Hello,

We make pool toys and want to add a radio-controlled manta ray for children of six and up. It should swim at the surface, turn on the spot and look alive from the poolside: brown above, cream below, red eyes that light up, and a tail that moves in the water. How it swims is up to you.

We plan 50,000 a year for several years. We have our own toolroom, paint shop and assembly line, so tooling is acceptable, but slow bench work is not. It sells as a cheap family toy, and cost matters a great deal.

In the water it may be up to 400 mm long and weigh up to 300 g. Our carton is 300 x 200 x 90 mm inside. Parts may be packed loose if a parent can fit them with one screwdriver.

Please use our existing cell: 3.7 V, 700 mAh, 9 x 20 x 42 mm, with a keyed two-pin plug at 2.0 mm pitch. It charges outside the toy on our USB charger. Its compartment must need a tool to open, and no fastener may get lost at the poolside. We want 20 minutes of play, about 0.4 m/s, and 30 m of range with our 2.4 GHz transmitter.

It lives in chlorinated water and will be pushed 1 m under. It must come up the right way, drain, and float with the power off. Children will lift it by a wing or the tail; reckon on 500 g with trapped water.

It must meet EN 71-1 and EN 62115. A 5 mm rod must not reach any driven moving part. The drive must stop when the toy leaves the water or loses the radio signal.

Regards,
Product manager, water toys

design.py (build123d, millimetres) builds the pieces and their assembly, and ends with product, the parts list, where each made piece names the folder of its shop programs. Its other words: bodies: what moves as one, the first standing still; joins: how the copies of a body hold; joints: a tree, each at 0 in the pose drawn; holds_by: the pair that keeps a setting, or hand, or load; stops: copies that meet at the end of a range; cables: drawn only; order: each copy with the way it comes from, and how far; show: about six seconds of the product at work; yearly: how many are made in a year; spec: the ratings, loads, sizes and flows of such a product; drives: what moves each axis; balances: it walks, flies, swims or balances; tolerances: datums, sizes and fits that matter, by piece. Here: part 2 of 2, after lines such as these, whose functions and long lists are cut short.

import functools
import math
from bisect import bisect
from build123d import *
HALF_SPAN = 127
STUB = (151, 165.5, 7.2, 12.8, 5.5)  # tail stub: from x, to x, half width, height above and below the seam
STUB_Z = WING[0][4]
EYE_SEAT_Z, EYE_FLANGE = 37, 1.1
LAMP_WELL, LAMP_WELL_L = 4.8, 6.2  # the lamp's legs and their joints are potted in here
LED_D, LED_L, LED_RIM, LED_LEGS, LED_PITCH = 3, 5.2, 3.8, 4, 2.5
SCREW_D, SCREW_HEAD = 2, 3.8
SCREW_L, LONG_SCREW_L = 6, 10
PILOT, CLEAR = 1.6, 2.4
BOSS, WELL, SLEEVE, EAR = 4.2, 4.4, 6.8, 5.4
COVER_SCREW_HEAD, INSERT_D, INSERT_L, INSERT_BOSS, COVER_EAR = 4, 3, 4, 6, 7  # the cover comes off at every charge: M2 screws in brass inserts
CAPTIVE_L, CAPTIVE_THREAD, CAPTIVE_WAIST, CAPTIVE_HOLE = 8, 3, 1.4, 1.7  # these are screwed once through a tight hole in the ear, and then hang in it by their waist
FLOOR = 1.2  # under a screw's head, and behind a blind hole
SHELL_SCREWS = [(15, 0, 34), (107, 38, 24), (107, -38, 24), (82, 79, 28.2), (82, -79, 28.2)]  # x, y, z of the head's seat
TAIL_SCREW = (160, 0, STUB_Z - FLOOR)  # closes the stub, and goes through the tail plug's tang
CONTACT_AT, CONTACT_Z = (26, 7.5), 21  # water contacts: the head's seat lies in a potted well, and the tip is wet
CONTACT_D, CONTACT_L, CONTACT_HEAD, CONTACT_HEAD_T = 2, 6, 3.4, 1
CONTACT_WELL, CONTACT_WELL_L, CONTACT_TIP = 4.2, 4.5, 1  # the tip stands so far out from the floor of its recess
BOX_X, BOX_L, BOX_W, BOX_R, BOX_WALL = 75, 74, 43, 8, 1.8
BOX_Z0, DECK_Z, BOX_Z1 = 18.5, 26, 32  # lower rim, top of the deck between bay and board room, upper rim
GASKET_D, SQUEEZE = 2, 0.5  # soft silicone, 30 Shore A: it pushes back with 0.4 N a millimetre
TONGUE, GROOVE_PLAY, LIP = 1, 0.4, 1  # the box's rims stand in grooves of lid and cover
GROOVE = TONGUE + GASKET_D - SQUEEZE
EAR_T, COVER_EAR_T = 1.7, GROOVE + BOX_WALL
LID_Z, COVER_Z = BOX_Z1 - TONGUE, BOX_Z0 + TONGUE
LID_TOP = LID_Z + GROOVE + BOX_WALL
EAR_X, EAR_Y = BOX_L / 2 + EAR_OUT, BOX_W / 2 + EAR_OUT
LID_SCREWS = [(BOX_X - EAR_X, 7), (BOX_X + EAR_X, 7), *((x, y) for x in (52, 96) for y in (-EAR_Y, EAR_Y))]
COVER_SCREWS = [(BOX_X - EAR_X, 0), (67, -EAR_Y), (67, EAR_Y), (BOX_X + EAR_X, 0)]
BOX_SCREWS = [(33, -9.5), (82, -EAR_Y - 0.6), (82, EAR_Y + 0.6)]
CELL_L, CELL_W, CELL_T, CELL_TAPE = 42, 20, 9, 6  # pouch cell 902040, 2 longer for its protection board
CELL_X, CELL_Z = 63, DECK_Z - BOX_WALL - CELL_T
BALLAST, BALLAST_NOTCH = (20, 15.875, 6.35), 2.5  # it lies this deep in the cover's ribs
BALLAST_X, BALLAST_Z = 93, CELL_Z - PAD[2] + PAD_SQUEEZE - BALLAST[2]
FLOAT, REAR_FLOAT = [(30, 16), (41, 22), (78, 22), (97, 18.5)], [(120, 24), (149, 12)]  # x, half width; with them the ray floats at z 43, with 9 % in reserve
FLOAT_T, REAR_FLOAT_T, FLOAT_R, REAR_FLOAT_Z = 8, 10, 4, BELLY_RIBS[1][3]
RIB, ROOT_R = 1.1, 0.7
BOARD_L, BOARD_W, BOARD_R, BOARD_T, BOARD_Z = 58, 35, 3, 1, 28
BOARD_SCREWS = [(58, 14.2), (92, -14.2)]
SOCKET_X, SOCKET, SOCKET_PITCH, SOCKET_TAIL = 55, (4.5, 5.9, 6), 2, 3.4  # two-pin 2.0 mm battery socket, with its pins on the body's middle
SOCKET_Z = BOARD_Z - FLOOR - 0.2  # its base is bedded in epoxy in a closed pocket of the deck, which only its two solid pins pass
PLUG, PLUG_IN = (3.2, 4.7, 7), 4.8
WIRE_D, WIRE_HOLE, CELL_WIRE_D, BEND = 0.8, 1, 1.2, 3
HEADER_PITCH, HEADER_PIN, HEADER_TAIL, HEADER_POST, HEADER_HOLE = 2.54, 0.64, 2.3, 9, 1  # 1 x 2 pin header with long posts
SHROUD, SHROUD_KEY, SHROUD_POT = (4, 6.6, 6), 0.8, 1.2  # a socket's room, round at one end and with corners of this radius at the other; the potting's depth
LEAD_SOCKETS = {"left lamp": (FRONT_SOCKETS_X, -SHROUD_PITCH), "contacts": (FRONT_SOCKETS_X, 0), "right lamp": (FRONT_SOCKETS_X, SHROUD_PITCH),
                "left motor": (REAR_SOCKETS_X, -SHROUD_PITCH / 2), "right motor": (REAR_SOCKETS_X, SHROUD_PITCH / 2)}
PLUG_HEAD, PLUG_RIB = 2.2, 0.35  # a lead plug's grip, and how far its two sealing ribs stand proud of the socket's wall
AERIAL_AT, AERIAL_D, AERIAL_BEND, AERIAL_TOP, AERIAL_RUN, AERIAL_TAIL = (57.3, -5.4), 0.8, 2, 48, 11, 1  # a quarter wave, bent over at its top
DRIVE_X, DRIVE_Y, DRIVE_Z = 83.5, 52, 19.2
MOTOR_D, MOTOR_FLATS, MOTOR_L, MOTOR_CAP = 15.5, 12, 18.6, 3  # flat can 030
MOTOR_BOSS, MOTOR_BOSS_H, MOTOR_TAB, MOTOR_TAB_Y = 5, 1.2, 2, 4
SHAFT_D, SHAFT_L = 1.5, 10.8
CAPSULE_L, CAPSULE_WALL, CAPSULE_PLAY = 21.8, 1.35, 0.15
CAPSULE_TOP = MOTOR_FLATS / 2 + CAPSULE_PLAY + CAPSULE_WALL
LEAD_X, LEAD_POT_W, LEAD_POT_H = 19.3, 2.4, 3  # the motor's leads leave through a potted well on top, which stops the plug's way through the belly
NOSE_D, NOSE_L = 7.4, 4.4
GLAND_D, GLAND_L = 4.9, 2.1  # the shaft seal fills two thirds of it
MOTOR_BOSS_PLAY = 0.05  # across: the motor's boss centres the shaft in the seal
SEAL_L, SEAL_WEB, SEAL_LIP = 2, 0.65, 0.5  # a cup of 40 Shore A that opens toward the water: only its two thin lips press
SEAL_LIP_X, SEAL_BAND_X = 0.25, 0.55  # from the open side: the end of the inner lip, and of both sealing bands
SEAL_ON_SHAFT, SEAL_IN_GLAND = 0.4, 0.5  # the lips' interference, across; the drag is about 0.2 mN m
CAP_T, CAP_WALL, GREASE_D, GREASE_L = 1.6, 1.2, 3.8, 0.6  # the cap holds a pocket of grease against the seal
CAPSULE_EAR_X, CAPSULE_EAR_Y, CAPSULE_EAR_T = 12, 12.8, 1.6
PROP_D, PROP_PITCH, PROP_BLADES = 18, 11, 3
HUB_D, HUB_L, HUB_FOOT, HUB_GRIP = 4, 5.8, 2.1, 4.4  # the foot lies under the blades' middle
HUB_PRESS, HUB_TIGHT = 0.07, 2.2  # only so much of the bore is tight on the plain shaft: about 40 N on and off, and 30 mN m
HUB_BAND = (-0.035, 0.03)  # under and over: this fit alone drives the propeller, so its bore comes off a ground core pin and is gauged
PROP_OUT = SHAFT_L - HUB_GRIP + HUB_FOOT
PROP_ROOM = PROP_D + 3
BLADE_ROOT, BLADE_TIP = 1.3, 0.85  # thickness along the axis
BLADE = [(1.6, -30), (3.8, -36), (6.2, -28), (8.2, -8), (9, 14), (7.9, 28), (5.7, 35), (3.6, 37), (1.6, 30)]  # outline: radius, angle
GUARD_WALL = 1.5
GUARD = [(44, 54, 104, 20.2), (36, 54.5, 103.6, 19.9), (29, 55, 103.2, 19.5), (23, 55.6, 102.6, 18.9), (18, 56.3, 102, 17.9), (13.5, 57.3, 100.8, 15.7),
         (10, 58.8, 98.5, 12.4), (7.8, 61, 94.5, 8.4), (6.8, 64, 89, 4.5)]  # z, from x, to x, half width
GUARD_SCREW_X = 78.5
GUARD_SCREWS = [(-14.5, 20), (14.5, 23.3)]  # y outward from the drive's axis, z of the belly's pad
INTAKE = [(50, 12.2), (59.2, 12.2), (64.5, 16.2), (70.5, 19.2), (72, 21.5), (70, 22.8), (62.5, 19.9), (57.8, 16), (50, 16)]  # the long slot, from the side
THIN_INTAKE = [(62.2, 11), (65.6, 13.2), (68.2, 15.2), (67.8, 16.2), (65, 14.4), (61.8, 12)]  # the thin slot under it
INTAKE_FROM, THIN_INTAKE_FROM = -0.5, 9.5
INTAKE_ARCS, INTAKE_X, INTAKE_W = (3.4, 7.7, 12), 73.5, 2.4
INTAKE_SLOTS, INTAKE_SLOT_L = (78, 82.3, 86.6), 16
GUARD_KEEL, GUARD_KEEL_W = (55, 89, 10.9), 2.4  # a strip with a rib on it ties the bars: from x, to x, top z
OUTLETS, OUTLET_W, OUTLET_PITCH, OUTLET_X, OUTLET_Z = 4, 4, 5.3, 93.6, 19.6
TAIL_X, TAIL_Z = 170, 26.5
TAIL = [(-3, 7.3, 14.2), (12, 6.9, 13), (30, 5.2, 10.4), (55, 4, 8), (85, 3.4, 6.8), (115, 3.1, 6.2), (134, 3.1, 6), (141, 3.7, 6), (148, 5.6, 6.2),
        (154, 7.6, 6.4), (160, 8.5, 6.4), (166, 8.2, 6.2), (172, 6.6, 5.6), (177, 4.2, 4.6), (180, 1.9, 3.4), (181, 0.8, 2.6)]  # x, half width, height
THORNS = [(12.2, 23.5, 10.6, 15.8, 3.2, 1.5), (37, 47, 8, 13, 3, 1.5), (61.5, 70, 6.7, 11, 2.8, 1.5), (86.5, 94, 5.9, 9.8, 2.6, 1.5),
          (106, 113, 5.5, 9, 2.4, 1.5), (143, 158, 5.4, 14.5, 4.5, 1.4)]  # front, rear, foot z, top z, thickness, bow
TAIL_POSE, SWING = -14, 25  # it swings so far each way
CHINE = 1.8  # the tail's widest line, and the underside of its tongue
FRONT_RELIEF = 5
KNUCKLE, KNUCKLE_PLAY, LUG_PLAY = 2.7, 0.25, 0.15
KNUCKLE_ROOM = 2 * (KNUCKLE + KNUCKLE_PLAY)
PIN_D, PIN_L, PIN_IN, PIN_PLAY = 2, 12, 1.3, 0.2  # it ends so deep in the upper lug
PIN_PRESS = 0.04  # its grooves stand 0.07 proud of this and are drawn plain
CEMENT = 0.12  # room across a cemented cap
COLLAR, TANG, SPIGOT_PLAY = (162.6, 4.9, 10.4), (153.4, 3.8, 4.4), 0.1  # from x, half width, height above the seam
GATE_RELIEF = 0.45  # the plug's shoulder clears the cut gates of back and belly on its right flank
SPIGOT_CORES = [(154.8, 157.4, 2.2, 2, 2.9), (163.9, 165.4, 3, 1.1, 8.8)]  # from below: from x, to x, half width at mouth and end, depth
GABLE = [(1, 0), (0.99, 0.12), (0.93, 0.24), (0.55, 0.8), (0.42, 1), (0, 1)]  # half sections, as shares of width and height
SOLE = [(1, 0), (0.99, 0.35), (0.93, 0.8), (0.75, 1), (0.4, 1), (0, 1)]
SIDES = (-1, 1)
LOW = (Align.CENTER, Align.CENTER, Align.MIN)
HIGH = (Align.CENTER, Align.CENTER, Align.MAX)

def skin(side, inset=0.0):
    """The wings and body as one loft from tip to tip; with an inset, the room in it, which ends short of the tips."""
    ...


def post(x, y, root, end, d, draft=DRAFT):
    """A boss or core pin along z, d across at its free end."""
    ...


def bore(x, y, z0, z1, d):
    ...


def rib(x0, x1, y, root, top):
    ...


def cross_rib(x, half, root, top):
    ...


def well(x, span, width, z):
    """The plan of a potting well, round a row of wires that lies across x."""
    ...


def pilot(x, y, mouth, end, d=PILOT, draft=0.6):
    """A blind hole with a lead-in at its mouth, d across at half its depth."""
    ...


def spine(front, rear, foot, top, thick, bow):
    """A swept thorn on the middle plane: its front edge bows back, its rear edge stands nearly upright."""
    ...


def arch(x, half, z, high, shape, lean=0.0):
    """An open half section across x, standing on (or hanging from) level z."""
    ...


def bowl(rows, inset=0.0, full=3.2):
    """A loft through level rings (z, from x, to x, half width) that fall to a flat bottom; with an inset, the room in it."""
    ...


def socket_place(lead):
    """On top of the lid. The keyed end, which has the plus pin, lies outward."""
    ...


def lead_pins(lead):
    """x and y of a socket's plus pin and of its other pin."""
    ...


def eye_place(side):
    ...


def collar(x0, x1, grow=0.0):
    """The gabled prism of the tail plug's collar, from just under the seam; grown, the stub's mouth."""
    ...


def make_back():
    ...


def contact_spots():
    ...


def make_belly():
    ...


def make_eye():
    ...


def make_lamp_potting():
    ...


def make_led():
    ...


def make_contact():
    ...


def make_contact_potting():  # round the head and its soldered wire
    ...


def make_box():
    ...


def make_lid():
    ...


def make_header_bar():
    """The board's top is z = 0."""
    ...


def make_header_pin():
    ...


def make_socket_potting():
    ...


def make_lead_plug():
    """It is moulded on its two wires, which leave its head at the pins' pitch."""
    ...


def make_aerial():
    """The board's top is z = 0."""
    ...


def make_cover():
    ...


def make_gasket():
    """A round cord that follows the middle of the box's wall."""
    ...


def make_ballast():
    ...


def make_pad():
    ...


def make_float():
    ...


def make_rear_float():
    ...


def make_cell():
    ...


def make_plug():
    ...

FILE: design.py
def make_socket():
    with BuildPart() as socket:
        Box(*SOCKET, align=HIGH)
        with Locations((0, 0, PLUG_IN - SOCKET[2])):
            Box(PLUG[0] - 0.03, PLUG[1] - 0.03, PLUG_IN, align=HIGH, mode=Mode.SUBTRACT)
            with Locations((PLUG[0] / 2, 0, 0)):  # keyway
                Box(2, 1.3, PLUG_IN, align=HIGH, mode=Mode.SUBTRACT)
        with Locations((0, 0, SOCKET_TAIL)), GridLocations(0, SOCKET_PITCH, 1, 2):
            Box(HEADER_PIN, HEADER_PIN, SOCKET_TAIL + PLUG_IN, align=HIGH)
    return socket.part


def make_board():
    """In the board's own frame, which lies at the middle of the box."""
    with BuildPart() as board:
        with BuildSketch():
            RectangleRounded(BOARD_L, BOARD_W, BOARD_R)
            with Locations(*[(x - BOX_X, y) for x, y in BOARD_SCREWS]):
                Circle(1.1, mode=Mode.SUBTRACT)
            with Locations(*[(x - BOX_X, y) for x, y in [AERIAL_AT, *(pin for lead in LEAD_SOCKETS for pin in lead_pins(lead))]]):
                Circle(HEADER_HOLE / 2, mode=Mode.SUBTRACT)
            with Locations((SOCKET_X - BOX_X, 0)), GridLocations(0, SOCKET_PITCH, 1, 2):
                Circle(HEADER_HOLE / 2, mode=Mode.SUBTRACT)
        extrude(amount=BOARD_T)
    return board.part


def cross_head_screw(head, shank):
    """The shank's profile runs from the tip to the head."""
    with BuildPart() as screw:
        with BuildSketch(Plane.XZ):
            Polygon((0, shank[0][1]), *shank, (head / 2, 0), (head / 2, 0.9), (1.3, 1.6), (0, 1.6), align=None)
        revolve(axis=Axis.Z)
        with BuildSketch(Plane.XY.offset(1.6)):  # cross recess
            Rectangle(2.1, 0.5)
            Rectangle(0.5, 2.1)
        extrude(amount=-1, mode=Mode.SUBTRACT)
    return screw.part


def make_screw(length):
    return cross_head_screw(SCREW_HEAD, [(0.2, -length), (SCREW_D / 2, 1.6 - length), (SCREW_D / 2, 0)])


def make_cover_screw():
    waist, shoulder = CAPTIVE_WAIST / 2, CAPTIVE_THREAD - CAPTIVE_L
    return cross_head_screw(COVER_SCREW_HEAD, [(waist, -CAPTIVE_L), (SCREW_D / 2, 0.3 - CAPTIVE_L), (SCREW_D / 2, shoulder), (waist, shoulder), (waist, 0)])


def make_insert():
    with BuildPart() as insert:
        Cylinder(INSERT_D / 2, INSERT_L, align=HIGH)
        Cylinder(SCREW_D / 2, INSERT_L, align=HIGH, mode=Mode.SUBTRACT)
    return insert.part


# ---- Drives
def flatted(grow, x):
    """The motor's section, grown all round, at x."""
    with BuildSketch(Plane.YZ.offset(x)) as section:
        Circle(MOTOR_D / 2 + grow)
        Rectangle(2 * MOTOR_D, MOTOR_FLATS + 2 * grow, mode=Mode.INTERSECT)
    return section.sketch


def rod(x0, x1, d, y=0.0):
    return Solid.make_cylinder(d / 2, x1 - x0, Plane((x0, y, 0), x_dir=(0, 0, 1), z_dir=(1, 0, 0)))


def make_motor():
    with BuildPart() as motor:
        extrude(flatted(0, 0), MOTOR_L - MOTOR_CAP)
        fillet(motor.faces().sort_by(Axis.X)[0].edges(), 0.8)
        extrude(flatted(-0.3, MOTOR_L - MOTOR_CAP), MOTOR_CAP)  # end cap with the brushes
        add([rod(-MOTOR_BOSS_H, 0, MOTOR_BOSS), rod(MOTOR_L, MOTOR_L + 1, MOTOR_BOSS)])
        add(rod(-MOTOR_BOSS_H, MOTOR_L - 1, SHAFT_D + 0.04), mode=Mode.SUBTRACT)
        with Locations(*[(MOTOR_L + MOTOR_TAB / 2, s * MOTOR_TAB_Y, 0) for s in SIDES]):
            Box(MOTOR_TAB, 0.3, 1.5)
    return motor.part


def make_shaft():
    with BuildPart() as shaft:
        add(rod(-SHAFT_L, MOTOR_L - 1, SHAFT_D))
        chamfer(shaft.edges().group_by(Axis.X)[0], 0.2)
    return shaft.part


def motor_room():
    return extrude(flatted(CAPSULE_PLAY - 0.05, 0), CAPSULE_L + 1, taper=-0.55, mode=Mode.PRIVATE)


def lead_well(grow, z):
    return well(LEAD_X, 2 * MOTOR_TAB_Y, LEAD_POT_W + 2 * grow, z)


def lead_holes(d):
    return [bore(LEAD_X, s * MOTOR_TAB_Y, 0, 2 * CAPSULE_TOP, d) for s in SIDES]


def make_capsule():
    radius = MOTOR_D / 2 + CAPSULE_PLAY + CAPSULE_WALL
    with BuildPart() as capsule:
        with BuildSketch():
            Polygon((-NOSE_L, 0), (-NOSE_L, NOSE_D / 2 - 0.3), (0.3 - NOSE_L, NOSE_D / 2), (-2.4, NOSE_D / 2), (-1.2, radius - 1), (0, radius), (CAPSULE_L, radius), (CAPSULE_L, 0), align=None)
        revolve(axis=Axis.X)
        Box(3 * CAPSULE_L, 3 * radius, 2 * CAPSULE_TOP, mode=Mode.INTERSECT)
        extrude(lead_well(LIP, CAPSULE_TOP + LEAD_POT_H), -LEAD_POT_H - 3, taper=-0.6)
        extrude(lead_well(0, CAPSULE_TOP), LEAD_POT_H, mode=Mode.SUBTRACT)
        with BuildSketch():
            with Locations((CAPSULE_EAR_X, 0)):
                SlotCenterToCenter(2 * CAPSULE_EAR_Y, EAR - 0.4, rotation=90)
                with GridLocations(0, 2 * CAPSULE_EAR_Y, 1, 2):
                    Circle(CLEAR / 2, mode=Mode.SUBTRACT)
        extrude(amount=CAPSULE_EAR_T / 2, both=True)
        add([motor_room(), *lead_holes(WIRE_HOLE)], mode=Mode.SUBTRACT)
        add([rod(-MOTOR_BOSS_H - 0.1, 0, MOTOR_BOSS + MOTOR_BOSS_PLAY), rod(-NOSE_L, 0, SHAFT_D + 0.5), rod(-NOSE_L, GLAND_L - NOSE_L, GLAND_D)], mode=Mode.SUBTRACT)
        mouth = capsule.edges().filter_by(GeomType.CIRCLE).group_by(Axis.X)[0].sort_by(SortBy.RADIUS)[0]
        chamfer(mouth, 0.25)
    return capsule.part


def make_capsule_cap():
    with BuildPart() as cap:
        extrude(flatted(CAPSULE_PLAY + CAPSULE_WALL, CAPSULE_L), FLOOR)
        extrude(flatted(CAPSULE_PLAY + 0.09, CAPSULE_L), -1.5)  # the lip that is cemented into the capsule
        chamfer(cap.faces().sort_by(Axis.X)[0].edges(), 0.3)
        extrude(flatted(-0.9, CAPSULE_L), -1.5, mode=Mode.SUBTRACT)
        with BuildSketch(Plane.YZ.offset(CAPSULE_L)):  # two posts hold the motor home
            with GridLocations(0, MOTOR_FLATS - 3.2, 1, 2):
                Circle(1.1)
        extrude(amount=MOTOR_L + 0.15 - CAPSULE_L, taper=0.6)
    return cap.part


def make_lead_potting():
    with BuildPart() as potting:
        extrude(lead_well(-0.02, CAPSULE_TOP), LEAD_POT_H - 0.2)
        add(lead_holes(WIRE_D), mode=Mode.SUBTRACT)
    return potting.part


def make_seal():  # x = 0 is the open side
    bore_r, heel_r, cup = (SHAFT_D - SEAL_ON_SHAFT) / 2, GLAND_D / 2, SEAL_L - SEAL_WEB
    root_r, rim_r = SHAFT_D / 2 + 0.15, heel_r + SEAL_IN_GLAND / 2
    outer_lip = [(cup, heel_r - SEAL_LIP), (0, rim_r - SEAL_LIP), (0, rim_r - 0.15), (0.3, rim_r), (SEAL_BAND_X, rim_r), (cup, heel_r)]
    inner_lip = [(cup, root_r), (SEAL_BAND_X, bore_r), (SEAL_LIP_X, bore_r), (SEAL_LIP_X, bore_r + SEAL_LIP), (cup, root_r + SEAL_LIP)]
    with BuildPart() as seal:
        with BuildSketch():
            Polygon(*outer_lip, (SEAL_L, heel_r), (SEAL_L, root_r + 0.1), *inner_lip, align=None)
        revolve(axis=Axis.X)
    return seal.part


def make_seal_cap():
    with BuildPart() as cap:
        add(rod(-CAP_T, 1.5, NOSE_D + 2 * CAP_WALL))
        chamfer(cap.edges().group_by(Axis.X)[0], 0.8)
        add([rod(0, 2, NOSE_D + CEMENT), rod(-GREASE_L, 0, GREASE_D), rod(-2, 0, SHAFT_D + 0.3)], mode=Mode.SUBTRACT)
    return cap.part


def make_grease():
    with BuildPart() as grease:
        add(rod(-GREASE_L, 0, GREASE_D))
        add(rod(-GREASE_L, 0, SHAFT_D + 0.1), mode=Mode.SUBTRACT)
    return grease.part


def helicoid(hand, angles, section):
    """A loft through one radial section (r, z), screwed along the propeller's pitch about z."""
    def placed(angle):
        c, s = math.cos(math.radians(angle)), math.sin(math.radians(angle))
        return Wire.make_polygon([(r * c, hand * r * s, z + PROP_PITCH * angle / 360) for r, z in section])

    return Solid.make_loft([placed(angle) for angle in angles])


def make_propeller(hand):
    """About z, with the blades' middle on z = 0 and the hub's closed end upward."""
    sheet = helicoid(hand, range(-48, 49, 12), [(1, -BLADE_ROOT / 2), (PROP_D / 2 + 1, -BLADE_TIP / 2), (PROP_D / 2 + 1, BLADE_TIP / 2), (1, BLADE_ROOT / 2)])
    with BuildPart() as blade:
        with BuildSketch():
            with BuildLine():
                edge = Spline([(r * math.cos(math.radians(a)), hand * r * math.sin(math.radians(a))) for r, a in BLADE])
                Line(edge @ 1, edge @ 0)
            make_face()
        extrude(amount=HUB_L, both=True)
        add(sheet, mode=Mode.INTERSECT)
    with BuildPart() as propeller:
        add(post(0, 0, -HUB_FOOT, HUB_L - HUB_FOOT, HUB_D))
        fillet(propeller.edges().group_by(Axis.Z)[-1], 0.8)
        with PolarLocations(0, PROP_BLADES):
            add(blade.part)
        floor = HUB_GRIP - HUB_FOOT
        add([*pilot(0, 0, -HUB_FOOT, floor - HUB_TIGHT, SHAFT_D + 0.04, 0), bore(0, 0, -HUB_FOOT, floor, SHAFT_D - HUB_PRESS)], mode=Mode.SUBTRACT)
    return propeller.part


@functools.cache
def guard_bowl(inset=0.0):
    return bowl(GUARD, inset)


def intakes(reach=30):
    """The long slot from the guard's nose along its outer flank and the thin one under it, as the side cores that form them."""
    return [Solid.extrude(Face(Wire.make_polygon([(x, y, z) for x, z in outline])), (0, reach - y, 0)) for outline, y in ((INTAKE, INTAKE_FROM), (THIN_INTAKE, THIN_INTAKE_FROM))]


def throat():
    """The way for the propeller through the guard's bulkhead: round below its axis, and open above to meet the belly's tunnel."""
    with BuildPart() as way:
        with BuildSketch(Plane.YZ.offset(DRIVE_X + PROP_OUT)):
            with Locations((0, DRIVE_Z + 10)):
                SlotCenterToCenter(20, PROP_ROOM, rotation=90)
        extrude(amount=RIB, both=True)
    return way.part


@functools.cache
def make_guard_right():
    """About the drive's axis, with +y outward."""
    with BuildPart() as guard:
        add(guard_bowl())
        add(guard_bowl(GUARD_WALL), mode=Mode.SUBTRACT)
        add(guard_bowl(GUARD_WALL / 2).intersect(cross_rib(DRIVE_X + PROP_OUT, 22, 5, 28)))  # a bulkhead keeps the water from running back past the blades
        add(throat(), mode=Mode.SUBTRACT)
        add(guard_bowl(GUARD_WALL / 2).intersect(rib(*GUARD_KEEL[:2], 0, 5, GUARD_KEEL[2])).solids())
        for y, z in GUARD_SCREWS:
            add(post(GUARD_SCREW_X, y, 5, z, SLEEVE - 0.2).intersect(guard_bowl(GUARD_WALL / 2)))
        add([cut for y, z in GUARD_SCREWS for cut in (post(GUARD_SCREW_X, y, 5, z - FLOOR, WELL - 0.2), bore(GUARD_SCREW_X, y, 5, z + 1, CLEAR))], mode=Mode.SUBTRACT)
        add(skin(-1).translate((0, -DRIVE_Y, -0.1)), mode=Mode.SUBTRACT)
        add(intakes(), mode=Mode.SUBTRACT)
        with BuildSketch(Plane.XY.offset(5)):  # more intakes in the bottom
            with Locations((INTAKE_X, 0)):
                for radius in INTAKE_ARCS:
                    SlotArc(Edge.make_circle(radius, start_angle=88, end_angle=272), INTAKE_W)
            with Locations(*[(x, 0) for x in INTAKE_SLOTS]):
                SlotOverall(INTAKE_SLOT_L, INTAKE_W, rotation=90)
            Rectangle(2 * GUARD_KEEL[1], GUARD_KEEL_W, mode=Mode.SUBTRACT)
        extrude(amount=9, mode=Mode.SUBTRACT)
        with BuildSketch(Plane.XY.offset(5)):  # outlets
            with Locations((OUTLET_X + 8, 0)), GridLocations(0, OUTLET_PITCH, 1, OUTLETS):
                RectangleRounded(16, OUTLET_W + 0.05, 1)
        extrude(amount=OUTLET_Z - 5, taper=0.6, mode=Mode.SUBTRACT)
    return guard.part


def make_guard_left():
    with BuildPart() as guard:
        add(make_guard_right().mirror(Plane.XZ))
    return guard.part


# ---- Tail
def tail_section(x, half, high):
    return Wire([arch(x, half, CHINE, high - CHINE, GABLE), arch(x, half, CHINE, -CHINE, SOLE)])


def hinge_plan(front=None, rear=None, swing=FRONT_RELIEF):
    """The plan behind or ahead of the hinge: a round knuckle, and faces that meet the neighbour's at the end of the swing."""
    reach = 12
    relief, rake = (reach * math.tan(math.radians(angle)) for angle in (FRONT_RELIEF, swing - FRONT_RELIEF))
    nose = [(-30, reach), (-30, -reach)] if front is None else [(front + relief, reach), (front, 0), (front + relief, -reach)]
    heel = [(200, -reach), (200, reach)] if rear is None else [(rear - rake, -reach), (rear, 0), (rear - rake, reach)]
    with BuildPart() as plan:
        with BuildSketch(Plane.XY.offset(CHINE)) as outline:
            Polygon(*nose, *heel, align=None)
            with Locations(*[(x, 0) for x in (front, rear) if x is not None]):
                Circle(KNUCKLE)
        extrude(outline.sketch, 20, taper=0.6)
        extrude(outline.sketch, -8, taper=0.6)
    return plan.part


def tongue_cuts():
    """Room for both lugs of the plug's fork, and the hole that turns on the pin."""
    return [post(0, 0, 25, PIN_L - PIN_IN - LUG_PLAY, KNUCKLE_ROOM, 0.6), bore(0, 0, -8, CHINE, KNUCKLE_ROOM), bore(0, 0, 0, 25, PIN_D + PIN_PLAY)]


def fork_gap(side, reach=10):
    """Half the gap between the plug's lugs, as the side core that forms it."""
    low, high = CHINE - LUG_PLAY, PIN_L - PIN_IN
    ends = [Wire.make_rect(KNUCKLE_ROOM + 2 * g, high - low + 2 * g, Plane((0, y, (low + high) / 2), x_dir=(1, 0, 0), z_dir=(0, 1, 0))) for y, g in ((0, 0), (side * reach, reach / 100))]
    return Solid.make_loft(ends, ruled=True)


def fork_cuts():
    return [*(fork_gap(s) for s in SIDES), *pilot(0, 0, 0, PIN_L + 0.1, PIN_D - PIN_PRESS, 0)]


def make_pin():
    with BuildPart() as pin:
        Cylinder(PIN_D / 2, PIN_L, align=LOW)
        chamfer(pin.edges().filter_by(GeomType.CIRCLE), 0.2)
    return pin.part


def spigot_cores(grow=0.0):
    cores = []
    for x0, x1, mouth, end, depth in SPIGOT_CORES:
        rows = ((x1 - x0, mouth, -0.5), (x1 - x0 - depth / 30, end, depth + grow))
        ends = [Wire.make_rect(long + 2 * grow, 2 * (half + grow), Plane(((x0 + x1) / 2 - TAIL_X, 0, STUB_Z - TAIL_Z + z))) for long, half, z in rows]
        cores.append(Solid.make_loft(ends, ruled=True))
    return cores


def make_tail_plug():
    """Its origin is the hinge. The tail comes off for packing with one screw."""
    face, sole = STUB[1] + SPIGOT_PLAY / 2 - TAIL_X, STUB_Z + SPIGOT_PLAY / 2 - TAIL_Z
    nose, half, high = TANG[0] - TAIL_X, *TANG[1:]
    with BuildPart() as spigot:
        add(collar(COLLAR[0], STUB[1] + 1).translate((-TAIL_X, 0, -TAIL_Z)))
        split(bisect_by=Plane.XY.offset(sole))
        with BuildSketch(Plane.XY.offset(sole)):
            Polygon((face, half), (nose + 0.8, half), (nose, half - 0.8), (nose, 0.8 - half), (nose + 0.8, -half), (face, -half), align=None)
        extrude(amount=high, taper=0.6)
        chamfer(spigot.faces().sort_by(Axis.X)[0].edges().sort_by(Axis.Z)[-1], 0.6)
        add([bore(TAIL_SCREW[0] - TAIL_X, 0, 0, 10, SCREW_D + 0.2), *spigot_cores()], mode=Mode.SUBTRACT)
    with BuildPart() as plug:
        add(Solid.make_loft([tail_section(x, *TAIL[0][1:]) for x in (face - 1, 3)], ruled=True))
        add(hinge_plan(None, 0, SWING), mode=Mode.INTERSECT)
        split(bisect_by=Plane((face, 0, 0), z_dir=(1, 0, -0.012)))
        with BuildSketch():
            with Locations((face + GATE_RELIEF, COLLAR[1] + SPIGOT_PLAY)):
                Rectangle(2, TAIL[0][1], align=(Align.MAX, Align.MIN))
        extrude(amount=TAIL[0][2], taper=-0.6, mode=Mode.SUBTRACT)
        add(spigot.part)
        add(fork_cuts(), mode=Mode.SUBTRACT)
    return plug.part


def make_tail():
    with BuildPart() as tail:
        add(Solid.make_loft([tail_section(*row) for row in TAIL], ruled=True))
        add(hinge_plan(0), mode=Mode.INTERSECT)
        add([spine(*thorn) for thorn in THORNS])
        add(tongue_cuts(), mode=Mode.SUBTRACT)
    return tail.part


def tail_place():
    return Location((TAIL_X, 0, TAIL_Z)) * Rot(0, 0, TAIL_POSE)


if __name__ == "__main__":
    drives = [Pos(DRIVE_X, s * DRIVE_Y, DRIVE_Z) * Rot(0, 0, 180) for s in SIDES]
    prop_places = [place * Pos(-PROP_OUT, 0, 0) * Rot(0, -90, 0) for place in drives]
    eyes, tail = [eye_place(s) for s in SIDES], tail_place()
    upward = Rot(180, 0, 0)
    screw, long_screw, gasket = make_screw(SCREW_L), make_screw(LONG_SCREW_L), make_gasket()
    socket_at, sockets = Pos(SOCKET_X, 0, SOCKET_Z), [socket_place(lead) for lead in LEAD_SOCKETS]
    assembly = Compound(children=[
        Pos() * make_belly(),  # Belly-1
        Pos() * make_back(),  # Back-1
        *[place * make_eye() for place in eyes],  # Eye
        *[place * Pos(0, 0, -EYE_FLANGE - 1) * make_led() for place in eyes],  # Lamp
        *[place * make_lamp_potting() for place in eyes],  # Lamp potting
        *[Pos(x, y, CONTACT_Z) * upward * make_contact() for x, y in contact_spots()],  # Water contact
        *[Pos(x, y, CONTACT_Z) * make_contact_potting() for x, y in contact_spots()],  # Contact potting
        Pos() * make_box(),  # Dry box-1
        *[Pos(x, y, COVER_Z) * upward * make_insert() for x, y in COVER_SCREWS],  # Insert
        Pos() * make_lid(),  # Lid-1
        *[place * make_socket_potting() for place in sockets],  # Socket potting
        *[place * make_lead_plug() for place in sockets],  # Lead plug
        Pos(0, 0, LID_Z + GROOVE - GASKET_D) * gasket,  # Gasket-1
        Pos(0, 0, COVER_Z - GROOVE) * gasket,  # Gasket-2
        Pos() * make_cover(),  # Battery cover-1
        Pos(BALLAST_X, 0, BALLAST_Z) * make_ballast(),  # Ballast-1
        Pos(BALLAST_X, 0, BALLAST_Z + BALLAST[2]) * make_pad(),  # Cell pad-1
        Pos(0, 0, LID_TOP) * make_float(),  # Float-1
        Pos(0, 0, REAR_FLOAT_Z) * make_rear_float(),  # Rear float-1
        Pos(BOX_X, 0, BOARD_Z) * make_board(),  # Receiver board-1
        *[place * Pos(0, 0, BOARD_Z + BOARD_T - LID_TOP) * make_header_bar() for place in sockets],  # Header bar
        *[Pos(x, y, BOARD_Z + BOARD_T) * make_header_pin() for lead in LEAD_SOCKETS for x, y in lead_pins(lead)],  # Header pin
        Pos(*AERIAL_AT, BOARD_Z + BOARD_T) * make_aerial(),  # Aerial-1
        socket_at * make_socket(),  # Battery socket-1
        socket_at * Pos(0, 0, PLUG_IN - SOCKET[2]) * make_plug(),  # Battery plug-1
        Pos(CELL_X, 0, CELL_Z) * make_cell(),  # Cell-1
        *[place * make_motor() for place in drives],  # Motor
        *[place * make_shaft() for place in drives],  # Motor shaft
        *[place * make_capsule() for place in drives],  # Motor capsule
        *[place * make_capsule_cap() for place in drives],  # Capsule cap
        *[place * make_lead_potting() for place in drives],  # Lead potting
        *[place * Pos(-NOSE_L, 0, 0) * make_seal() for place in drives],  # Shaft seal
        *[place * Pos(-NOSE_L, 0, 0) * make_seal_cap() for place in drives],  # Seal cap
        *[place * Pos(-NOSE_L, 0, 0) * make_grease() for place in drives],  # Seal grease
        prop_places[0] * make_propeller(-1),  # Left propeller-1
        prop_places[1] * make_propeller(1),  # Right propeller-1
        Pos(0, -DRIVE_Y, 0) * make_guard_left(),  # Left guard-1
        Pos(0, DRIVE_Y, 0) * make_guard_right(),  # Right guard-1
        Pos(TAIL_X, 0, TAIL_Z) * make_tail_plug(),  # Tail plug-1
        tail * make_tail(),  # Tail-1
        tail * make_pin(),  # Hinge pin-1
        *[place * Pos(CAPSULE_EAR_X, s * CAPSULE_EAR_Y, -CAPSULE_EAR_T / 2) * upward * screw for place in drives for s in SIDES],  # Screw
        *[Pos(x, y, DECK_Z + BOX_WALL) * screw for x, y in BOX_SCREWS],  # Screw
        *[Pos(x, y, BOARD_Z + BOARD_T) * screw for x, y in BOARD_SCREWS],  # Screw
        *[Pos(x, y, LID_Z + EAR_T) * screw for x, y in LID_SCREWS],  # Screw
        *[Pos(*spot) * upward * screw for spot in SHELL_SCREWS],  # Screw
        *[Pos(GUARD_SCREW_X, s * (DRIVE_Y + GUARD_SCREWS[0][0]), GUARD_SCREWS[0][1] - FLOOR) * upward * screw for s in SIDES],  # Screw
        *[Pos(x, y, COVER_Z - COVER_EAR_T) * upward * make_cover_screw() for x, y in COVER_SCREWS],  # Cover screw
        *[Pos(GUARD_SCREW_X, s * (DRIVE_Y + GUARD_SCREWS[1][0]), GUARD_SCREWS[1][1] - FLOOR) * upward * long_screw for s in SIDES],  # Long screw
        Pos(*TAIL_SCREW) * upward * long_screw,  # Long screw-3
    ])


# ---- The product
UP, DOWN, FORE, AFT = [0, 0, 1], [0, 0, -1], [-1, 0, 0], [1, 0, 0]
BROWN, CREAM = "#54301e paint", "#ecdcbc plastic"
MOTOR = "small brushed DC motor 030, 3.7 V, 15600 rpm, stall 3.3 mN m at 1.7 A, plain polished shaft"
CELL = "lithium pouch cell 902040, 3.7 V, 700 mAh, 15 C, with 6 A protection board, 9 x 20 x 42"
HEADER = "pin header 1x2, 2.54 mm pitch, straight, 9 mm posts, 3 A"
HANDS = {"Left": 1, "Right": 2}
HEADER_PINS = [f"Header pin-{k + 1}" for k in range(2 * len(LEAD_SOCKETS))]
INSERTS = [f"Insert-{k + 1}" for k in range(len(COVER_SCREWS))]
OVER_FLOAT = LID_TOP + FLOAT_T + WIRE_D
TAIL_RANGE = [-SWING - TAIL_POSE, SWING - TAIL_POSE]


def moulded(name, finish, material="ABS"):
    return {name: {"folder": name.lower().replace(" ", "_"), "material": material, "finish": finish}}


def put(copies, way, travel):
    return {"put": [copies] if isinstance(copies, str) else copies, "from": way, "travel": travel}


def copies(name, count):
    return [f"{name}-{n + 1}" for n in range(count)]


def poured(*copies):
    return {"put": list(copies), "in_place": "poured"}


def screws(first, last, way):
    return put([f"Screw-{n}" for n in range(first, last + 1)], way, 35)


def wire(finish, *points, d=WIRE_D):
    return {"d": d, "finish": finish, "through": [["body", list(at), list(way)] for at, way in points]}


def riser(lead, k):
    """Where the plus (0) or the other (1) wire leaves its plug."""
    return (*lead_pins(lead)[k], LID_TOP + SHROUD[2] + PLUG_HEAD), UP


def motor_wire(s, k):
    """Down the lid's rear corner, forward beside the box and out under the wing's root, down to the motor's tab."""
    (x, y, z), _ = start = riser(("left motor", "right motor")[s > 0], k)
    lead, tab, lane, out = DRIVE_X - LEAD_X, s * (DRIVE_Y + (2 * k - 1) * MOTOR_TAB_Y), s * (EAR_Y + 5 + k), [0, s, 0]
    mouth = DRIVE_Z + CAPSULE_TOP + LEAD_POT_H
    return wire(("red plastic", "black plastic")[k], start, ((x + BEND, y, z + BEND - 0.3), AFT), ((x + 9 + k, y + s * 5, z - 1), [0, s, -0.6]), ((x + 7 + k, s * 23, 36.2), [-0.4, s, -0.6]),
                ((x - 4, lane, 33), FORE), ((lead + 6 - k, lane, 32.4), FORE), ((lead - k, lane + s * 6, 32.4), out), ((lead, tab - s * BEND, mouth + BEND + 0.4 * k - 0.2), out),
                ((lead, tab, mouth), DOWN), ((lead, tab, DRIVE_Z + 0.5), DOWN))


def lamp_wire(s, k):
    """With a loop in the nose, so that it can be plugged in while the back is held above the belly."""
    (x, y, z), _ = start = riser(("left lamp", "right lamp")[s > 0], k)
    leg = (eye_place(s) * Pos(s * (2 * k - 1) * LED_PITCH / 2, 0, 0.5 - EYE_FLANGE - 1 - LED_LEGS)).position
    mouth = EYE_SEAT_Z - EYE_FLANGE - LAMP_WELL_L
    return wire(("red plastic", "black plastic")[k], start, ((x - BEND, y, z + BEND), FORE), ((FLOAT[0][0], y + s * 2, OVER_FLOAT), [-1, 0, -0.1]), ((17, y + s * 4, 31), DOWN),
                ((leg.X - BEND, leg.Y - s * 3, mouth - BEND - 1), [1, s, 0]), ((leg.X, leg.Y, mouth), UP), (tuple(leg), UP))


def contact_wire(s):
    (x, y, z), _ = start = riser("contacts", s < 0)
    spot = contact_spots()[s > 0]
    return wire("yellow plastic", start, ((x - BEND, y, z + BEND), FORE), ((FLOAT[0][0], 2 * y, OVER_FLOAT), [-1, 0, -0.1]), ((spot[0], 3 * y, OVER_FLOAT - 5), [0, 0.3 * s, -1]),
                ((*spot, CONTACT_Z + CONTACT_WELL_L), DOWN), ((*spot, CONTACT_Z + CONTACT_HEAD_T), DOWN))


def cell_lead(s):
    """Long enough to plug in with the cell out of its bay; the spare lies in a loop ahead of the cell."""
    y, z = s * SOCKET_PITCH / 2, SOCKET_Z + PLUG_IN - SOCKET[2] - PLUG[2]
    x, bend, level = SOCKET_X + 0.7 * s, 3.4 * CELL_WIRE_D, CELL_Z + CELL_T / 2
    return wire(("black plastic", "red plastic")[s > 0], ((SOCKET_X, y, z), DOWN), ((x, y + bend, z - bend), [-0.1, 1, 0]), ((x - 5, 12.5, z - 1), [-1, 0, 0.6]),
                ((x - 11, 6, level + 0.7 * s), [0, -1, 0]), ((x - 3, y - 6, level), AFT), ((CELL_X, y - 4.5, level), AFT), d=CELL_WIRE_D)


def swim(phase, left, right):
    wave = round(22 * math.sin(math.radians(phase)) - TAIL_POSE)
    return {"move": {"left propeller": 360 * left, "right propeller": -360 * right, "tail hinge": wave}, "seconds": 0.6, "steady": True}


product = {
    "name": "RC manta ray pool toy",
    "yearly": 50000,
    "pieces": {
        **moulded("Belly", CREAM), **moulded("Back", BROWN), **moulded("Left guard", CREAM), **moulded("Right guard", CREAM), **moulded("Battery cover", CREAM),
        **moulded("Eye", "#ff3a22 plastic", "PC"), **moulded("Dry box", "white plastic"), **moulded("Lid", "white plastic"), **moulded("Gasket", "#d8dde0 rubber", "silicone"),
        **moulded("Motor capsule", "white plastic"), **moulded("Capsule cap", "white plastic"), **moulded("Seal cap", "white plastic"), **moulded("Shaft seal", "#d8dde0 rubber", "silicone"),
        **moulded("Left propeller", "white plastic", "PP"), **moulded("Right propeller", "white plastic", "PP"),
        **moulded("Tail plug", BROWN), **moulded("Tail", "#54301e rubber", "TPE"),
        "Water contact": {"folder": "water_contact", "material": "stainless steel 304", "finish": "nickel"},
        "Ballast": {"folder": "ballast", "material": "mild steel S235", "finish": "zinc steel"},
        "Cell pad": {"folder": "cell_pad", "material": "foam", "finish": "dark grey foam"},
        "Float": {"folder": "float", "material": "foam", "finish": "dark grey foam"},
        "Rear float": {"folder": "rear_float", "material": "foam", "finish": "dark grey foam"},
        "Receiver board": {"folder": "receiver_board", "material": "FR4", "finish": "green"},
        "Aerial": {"folder": "aerial", "material": "copper", "finish": "copper"},
        "Motor": {"bought": MOTOR, "material": "steel", "finish": "zinc steel", "grams": 10.6},
        "Motor shaft": {"bought": MOTOR, "material": "stainless steel", "finish": "steel", "grams": 0.4},
        "Cell": {"bought": CELL, "material": "cell in aluminium foil", "finish": "aluminium", "grams": 16},
        "Battery plug": {"bought": "two-pin 2.0 mm battery plug for solid pins, keyed, 5 A, on 24 AWG leads", "material": "PA6", "finish": "white plastic", "grams": 0.2},
        "Battery socket": {"bought": "two-pin 2.0 mm board socket with solid pins, keyed, 5 A", "material": "PA6", "finish": "white plastic", "grams": 0.2},
        "Lamp": {"bought": "LED 3", "finish": "red", "grams": 0.15},
        "Header bar": {"bought": HEADER, "material": "PBT-GF30", "finish": "black plastic", "grams": 0.04},
        "Header pin": {"bought": HEADER, "material": "brass, gold flash", "finish": "gold", "grams": 0.05},
        "Lead plug": {"bought": "sealed two-pin plug moulded on its lead, 2.54 mm pitch, keyed, 3 A", "material": "TPE", "finish": "black rubber", "grams": 0.25},
        "Hinge pin": {"bought": f"grooved pin {PIN_D} x {PIN_L}, DIN 1472", "material": "stainless steel 304", "finish": "stainless steel"},
        "Seal grease": {"bought": "waterproof PTFE grease, 0.01 ml", "material": "grease", "finish": "white plastic", "grams": 0.01},
        "Socket potting": {"bought": "epoxy potting resin, 0.03 ml", "material": "epoxy resin", "finish": "black plastic", "grams": 0.03},
        "Contact potting": {"bought": "epoxy potting resin, 0.05 ml", "material": "epoxy resin", "finish": "black plastic", "grams": 0.05},
        "Lead potting": {"bought": "epoxy potting resin, 0.07 ml", "material": "epoxy resin", "finish": "black plastic", "grams": 0.07},
        "Lamp potting": {"bought": "epoxy potting resin, 0.1 ml", "material": "epoxy resin", "finish": "black plastic", "grams": 0.1},
        "Screw": {"bought": f"TAPPING {SCREW_D}x{SCREW_L}", "material": "stainless steel 304", "finish": "stainless steel"},
        "Cover screw": {"bought": f"captive pan head screw M{SCREW_D}x{CAPTIVE_L} with waisted shank, cross recess", "material": "stainless steel 304", "finish": "stainless steel",
                        "threads": [{"male": True, "d": SCREW_D, "pitch": 0.4, "from": [0, 0, CAPTIVE_THREAD - CAPTIVE_L], "to": [0, 0, -CAPTIVE_L]}]},
        "Insert": {"bought": f"INSERT M{SCREW_D}x{INSERT_L}", "material": "brass", "finish": "brass"},
        "Long screw": {"bought": f"TAPPING {SCREW_D}x{LONG_SCREW_L}", "material": "stainless steel 304", "finish": "stainless steel"},
    },
    "bodies": {
        "body": ["Belly-1"],
        **{f"{hand.lower()} rotor": [f"Motor shaft-{n}", f"{hand} propeller-1"] for hand, n in HANDS.items()},
        "soft tail": ["Tail-1"],
    },
    "joins": [  # glue is solvent cement between ABS pieces, contact adhesive on foam, and epoxy elsewhere
        *[join for hand, n in HANDS.items() for join in (
            [f"Eye-{n}", "Back-1", "glue"], [f"Lamp potting-{n}", f"Eye-{n}", "glue"], [f"Lamp-{n}", f"Lamp potting-{n}", "glue"],
            [f"Water contact-{n}", "Belly-1", "press"], [f"Contact potting-{n}", "Belly-1", "glue"],
            [f"Lead potting-{n}", f"Motor capsule-{n}", "glue"], [f"Capsule cap-{n}", f"Motor capsule-{n}", "glue"],
            [f"Seal cap-{n}", f"Motor capsule-{n}", "glue"], [f"{hand} propeller-1", f"Motor shaft-{n}", "press"])],
        *[[pin, "Receiver board-1", "solder"] for pin in HEADER_PINS],
        *[join for n in range(1, len(LEAD_SOCKETS) + 1) for join in ([f"Socket potting-{n}", "Lid-1", "glue"], [f"Lead plug-{n}", "Lid-1", "press"])],
        ["Float-1", "Lid-1", "press"], ["Rear float-1", "Belly-1", "glue"], ["Ballast-1", "Battery cover-1", "glue"], ["Cell pad-1", "Ballast-1", "glue"],
        *[[insert, "Dry box-1", "press"] for insert in INSERTS],  # melted in by their knurl
        ["Aerial-1", "Receiver board-1", "solder"], ["Battery socket-1", "Receiver board-1", "solder"], ["Battery socket-1", "Dry box-1", "glue"],
        ["Battery plug-1", "Battery socket-1", "press"],  # its contacts and two nibs hold it, and a hand pulls it out
        ["Back-1", "Belly-1", "press"],  # the wings' pegs
        ["Hinge pin-1", "Tail plug-1", "press"],
    ],
    "joints": [
        *[{"name": f"{hand.lower()} propeller", "type": "hinge", "on": "body", "moves": f"{hand.lower()} rotor", "at": [DRIVE_X, s * DRIVE_Y, DRIVE_Z], "axis": AFT} for hand, s in zip(HANDS, SIDES)],
        {"name": "tail hinge", "type": "hinge", "on": "body", "moves": "soft tail", "at": [TAIL_X, 0, TAIL_Z], "axis": UP, "range": TAIL_RANGE, "holds_by": "load"},  # the tail has no drive: the water swings it
    ],
    "stops": [{"joint": "tail hinge", "at": end, "between": ["Tail plug-1", "Tail-1"]} for end in TAIL_RANGE],
    # Direct drive: 1.4 mN m and 0.8 A at 9,000 rpm in water, for about 0.3 N of thrust a side at rest (1.2 m/s through 240 mm2 of outlet) and 0.45 m/s.
    "drives": [{"joint": f"{hand.lower()} propeller", "by": [f"Motor-{n}", f"Motor shaft-{n}"], "rated": 0.0014, "peak": 0.0033, "speed": 54000, "brake": False} for hand, n in HANDS.items()],
    "balances": True,  # it swims
    "tolerances": {f"{hand} propeller": {"features": [{"at": [0, 0, HUB_GRIP - HUB_FOOT - HUB_TIGHT / 2], "d": SHAFT_D - HUB_PRESS, "size": list(HUB_BAND)}]} for hand in HANDS},
    # Rails: VBAT, 3.7 V from the cell by its two leads, the 5 A plug and socket J1 and the self-resetting fuse F1 (holds 3.5 A): 1.6 A running, 3.4 A stalled (3.9 A on a full cell).
    # +3V0 from the regulator U3: 30 mA, for controller U1 and radio U2.
    # Motors: each on a bridge of four transistors (Q1 to Q8, 4 A), by header M1 or M2, a 3 A plug and a red and a black wire. U1 ramps them, and lets them run out before it reverses.
    # Lamps: from U1 through R1 and R2, by headers D1 and D2, a plug and a red and a black wire each.
    # Stop: the water contacts, by the yellow wires and their plug on J2. When they are dry, the radio is lost or the cell is low, U1 opens both bridges;
    # so it does, until the sticks are let go, when for 0.3 s the shunt R16 shows a third more current than their setting draws (one fouled propeller adds a half).
    "cables": [*[route(s, k) for route in (motor_wire, lamp_wire) for s in SIDES for k in (0, 1)], *[route(s) for route in (contact_wire, cell_lead) for s in SIDES]],
    "order": [
        # Each lamp and the pair of contacts comes with its lead and plug soldered on. A motor goes in bare; its lead's ends are then
        # pushed down through the well's two holes and soldered to the tabs through the capsule's open end, before the cap goes on.
        *[{"group": f"{hand.lower()} drive", "steps": [
            {"put": [f"Motor capsule-{n}"]}, put([f"Motor-{n}", f"Motor shaft-{n}"], FORE, 40), put(f"Capsule cap-{n}", FORE, 12), poured(f"Lead potting-{n}"),
            put(f"Shaft seal-{n}", AFT, 15), put(f"Seal grease-{n}", AFT, 15), put(f"Seal cap-{n}", AFT, 15)]} for hand, n in HANDS.items()],
        *[{"group": f"{hand.lower()} eye", "steps": [{"put": [f"Eye-{n}"]}, put(f"Lamp-{n}", DOWN, 20), poured(f"Lamp potting-{n}")]} for hand, n in HANDS.items()],
        {"group": "receiver", "steps": [{"put": ["Receiver board-1"]}, *[put([bar, *HEADER_PINS[2 * k:2 * k + 2]], UP, 10) for k, bar in enumerate(copies("Header bar", len(LEAD_SOCKETS)))],
                                        put("Aerial-1", UP, 10)]},
        {"group": "lid", "steps": [{"put": ["Lid-1"]}, put("Gasket-1", DOWN, 10)]},
        # Box, receiver and lid are built, potted and tested with air as one unit without wires, which three screws and five plugs set free.
        {"group": "dry box", "steps": [{"put": ["Dry box-1"]}, put(INSERTS, DOWN, 10), put("Battery socket-1", DOWN, 15), put("@receiver", UP, 20), screws(8, 9, UP),
                                       put("@lid", UP, 25), screws(10, 15, UP), poured(*copies("Socket potting", len(LEAD_SOCKETS)))]},
        {"group": "back", "steps": [{"put": ["Back-1"]}, put("@left eye", DOWN, 30), put("@right eye", DOWN, 30)]},
        {"group": "cover", "steps": [{"put": ["Battery cover-1"]}, put("Ballast-1", UP, 20), put("Cell pad-1", UP, 15), put("Gasket-2", UP, 10)]},
        {"group": "tail", "steps": [{"put": ["Tail plug-1"]}, put("Tail-1", list(tail_place().x_axis.direction), 12), put("Hinge pin-1", DOWN, 15)]},
        {"put": ["Belly-1"]}, put(copies("Water contact", 2), UP, 15), poured(*copies("Contact potting", 2)), put("@left drive", DOWN, 30), put("@right drive", DOWN, 30), screws(1, 4, DOWN),
        put("@dry box", UP, 45), screws(5, 7, UP), put(["Float-1", "Rear float-1"], UP, 35), put(copies("Lead plug", len(LEAD_SOCKETS)), UP, 10), put("@back", UP, 45), screws(16, 20, DOWN),
        # A propeller goes on, and is changed, with only its guard off; a thumb reaches its hub along the ramp.
        {"put": ["Left propeller-1", "Right propeller-1"], "path": [[HUB_GRIP + 0.1, 0, 0], [0, 0, -30]]},
        put(["Left guard-1", "Right guard-1"], DOWN, 35), screws(21, 22, DOWN), put(copies("Long screw", 2), DOWN, 35), put("@tail", AFT, 20), put("Long screw-3", DOWN, 35),
        put("Cell-1", DOWN, 25), put("Battery plug-1", DOWN, 25), put("@cover", DOWN, 25), put(copies("Cover screw", len(COVER_SCREWS)), DOWN, 35),
    ],
    "show": [{"light": True, "seconds": 0.4}, *[swim(90 * beat, 2 * beat, 2 * min(beat, 12 - beat)) for beat in range(1, 10)], {"move": {"tail hinge": 0}, "seconds": 0.8}],
    "spec": {
        "size": [None, 2 * HALF_SPAN, 58],  # 351 long with the tail straight
        "grams": 245,
        "volts": 3.7, "watts": 6, "run_hours": 0.33,
    },
}
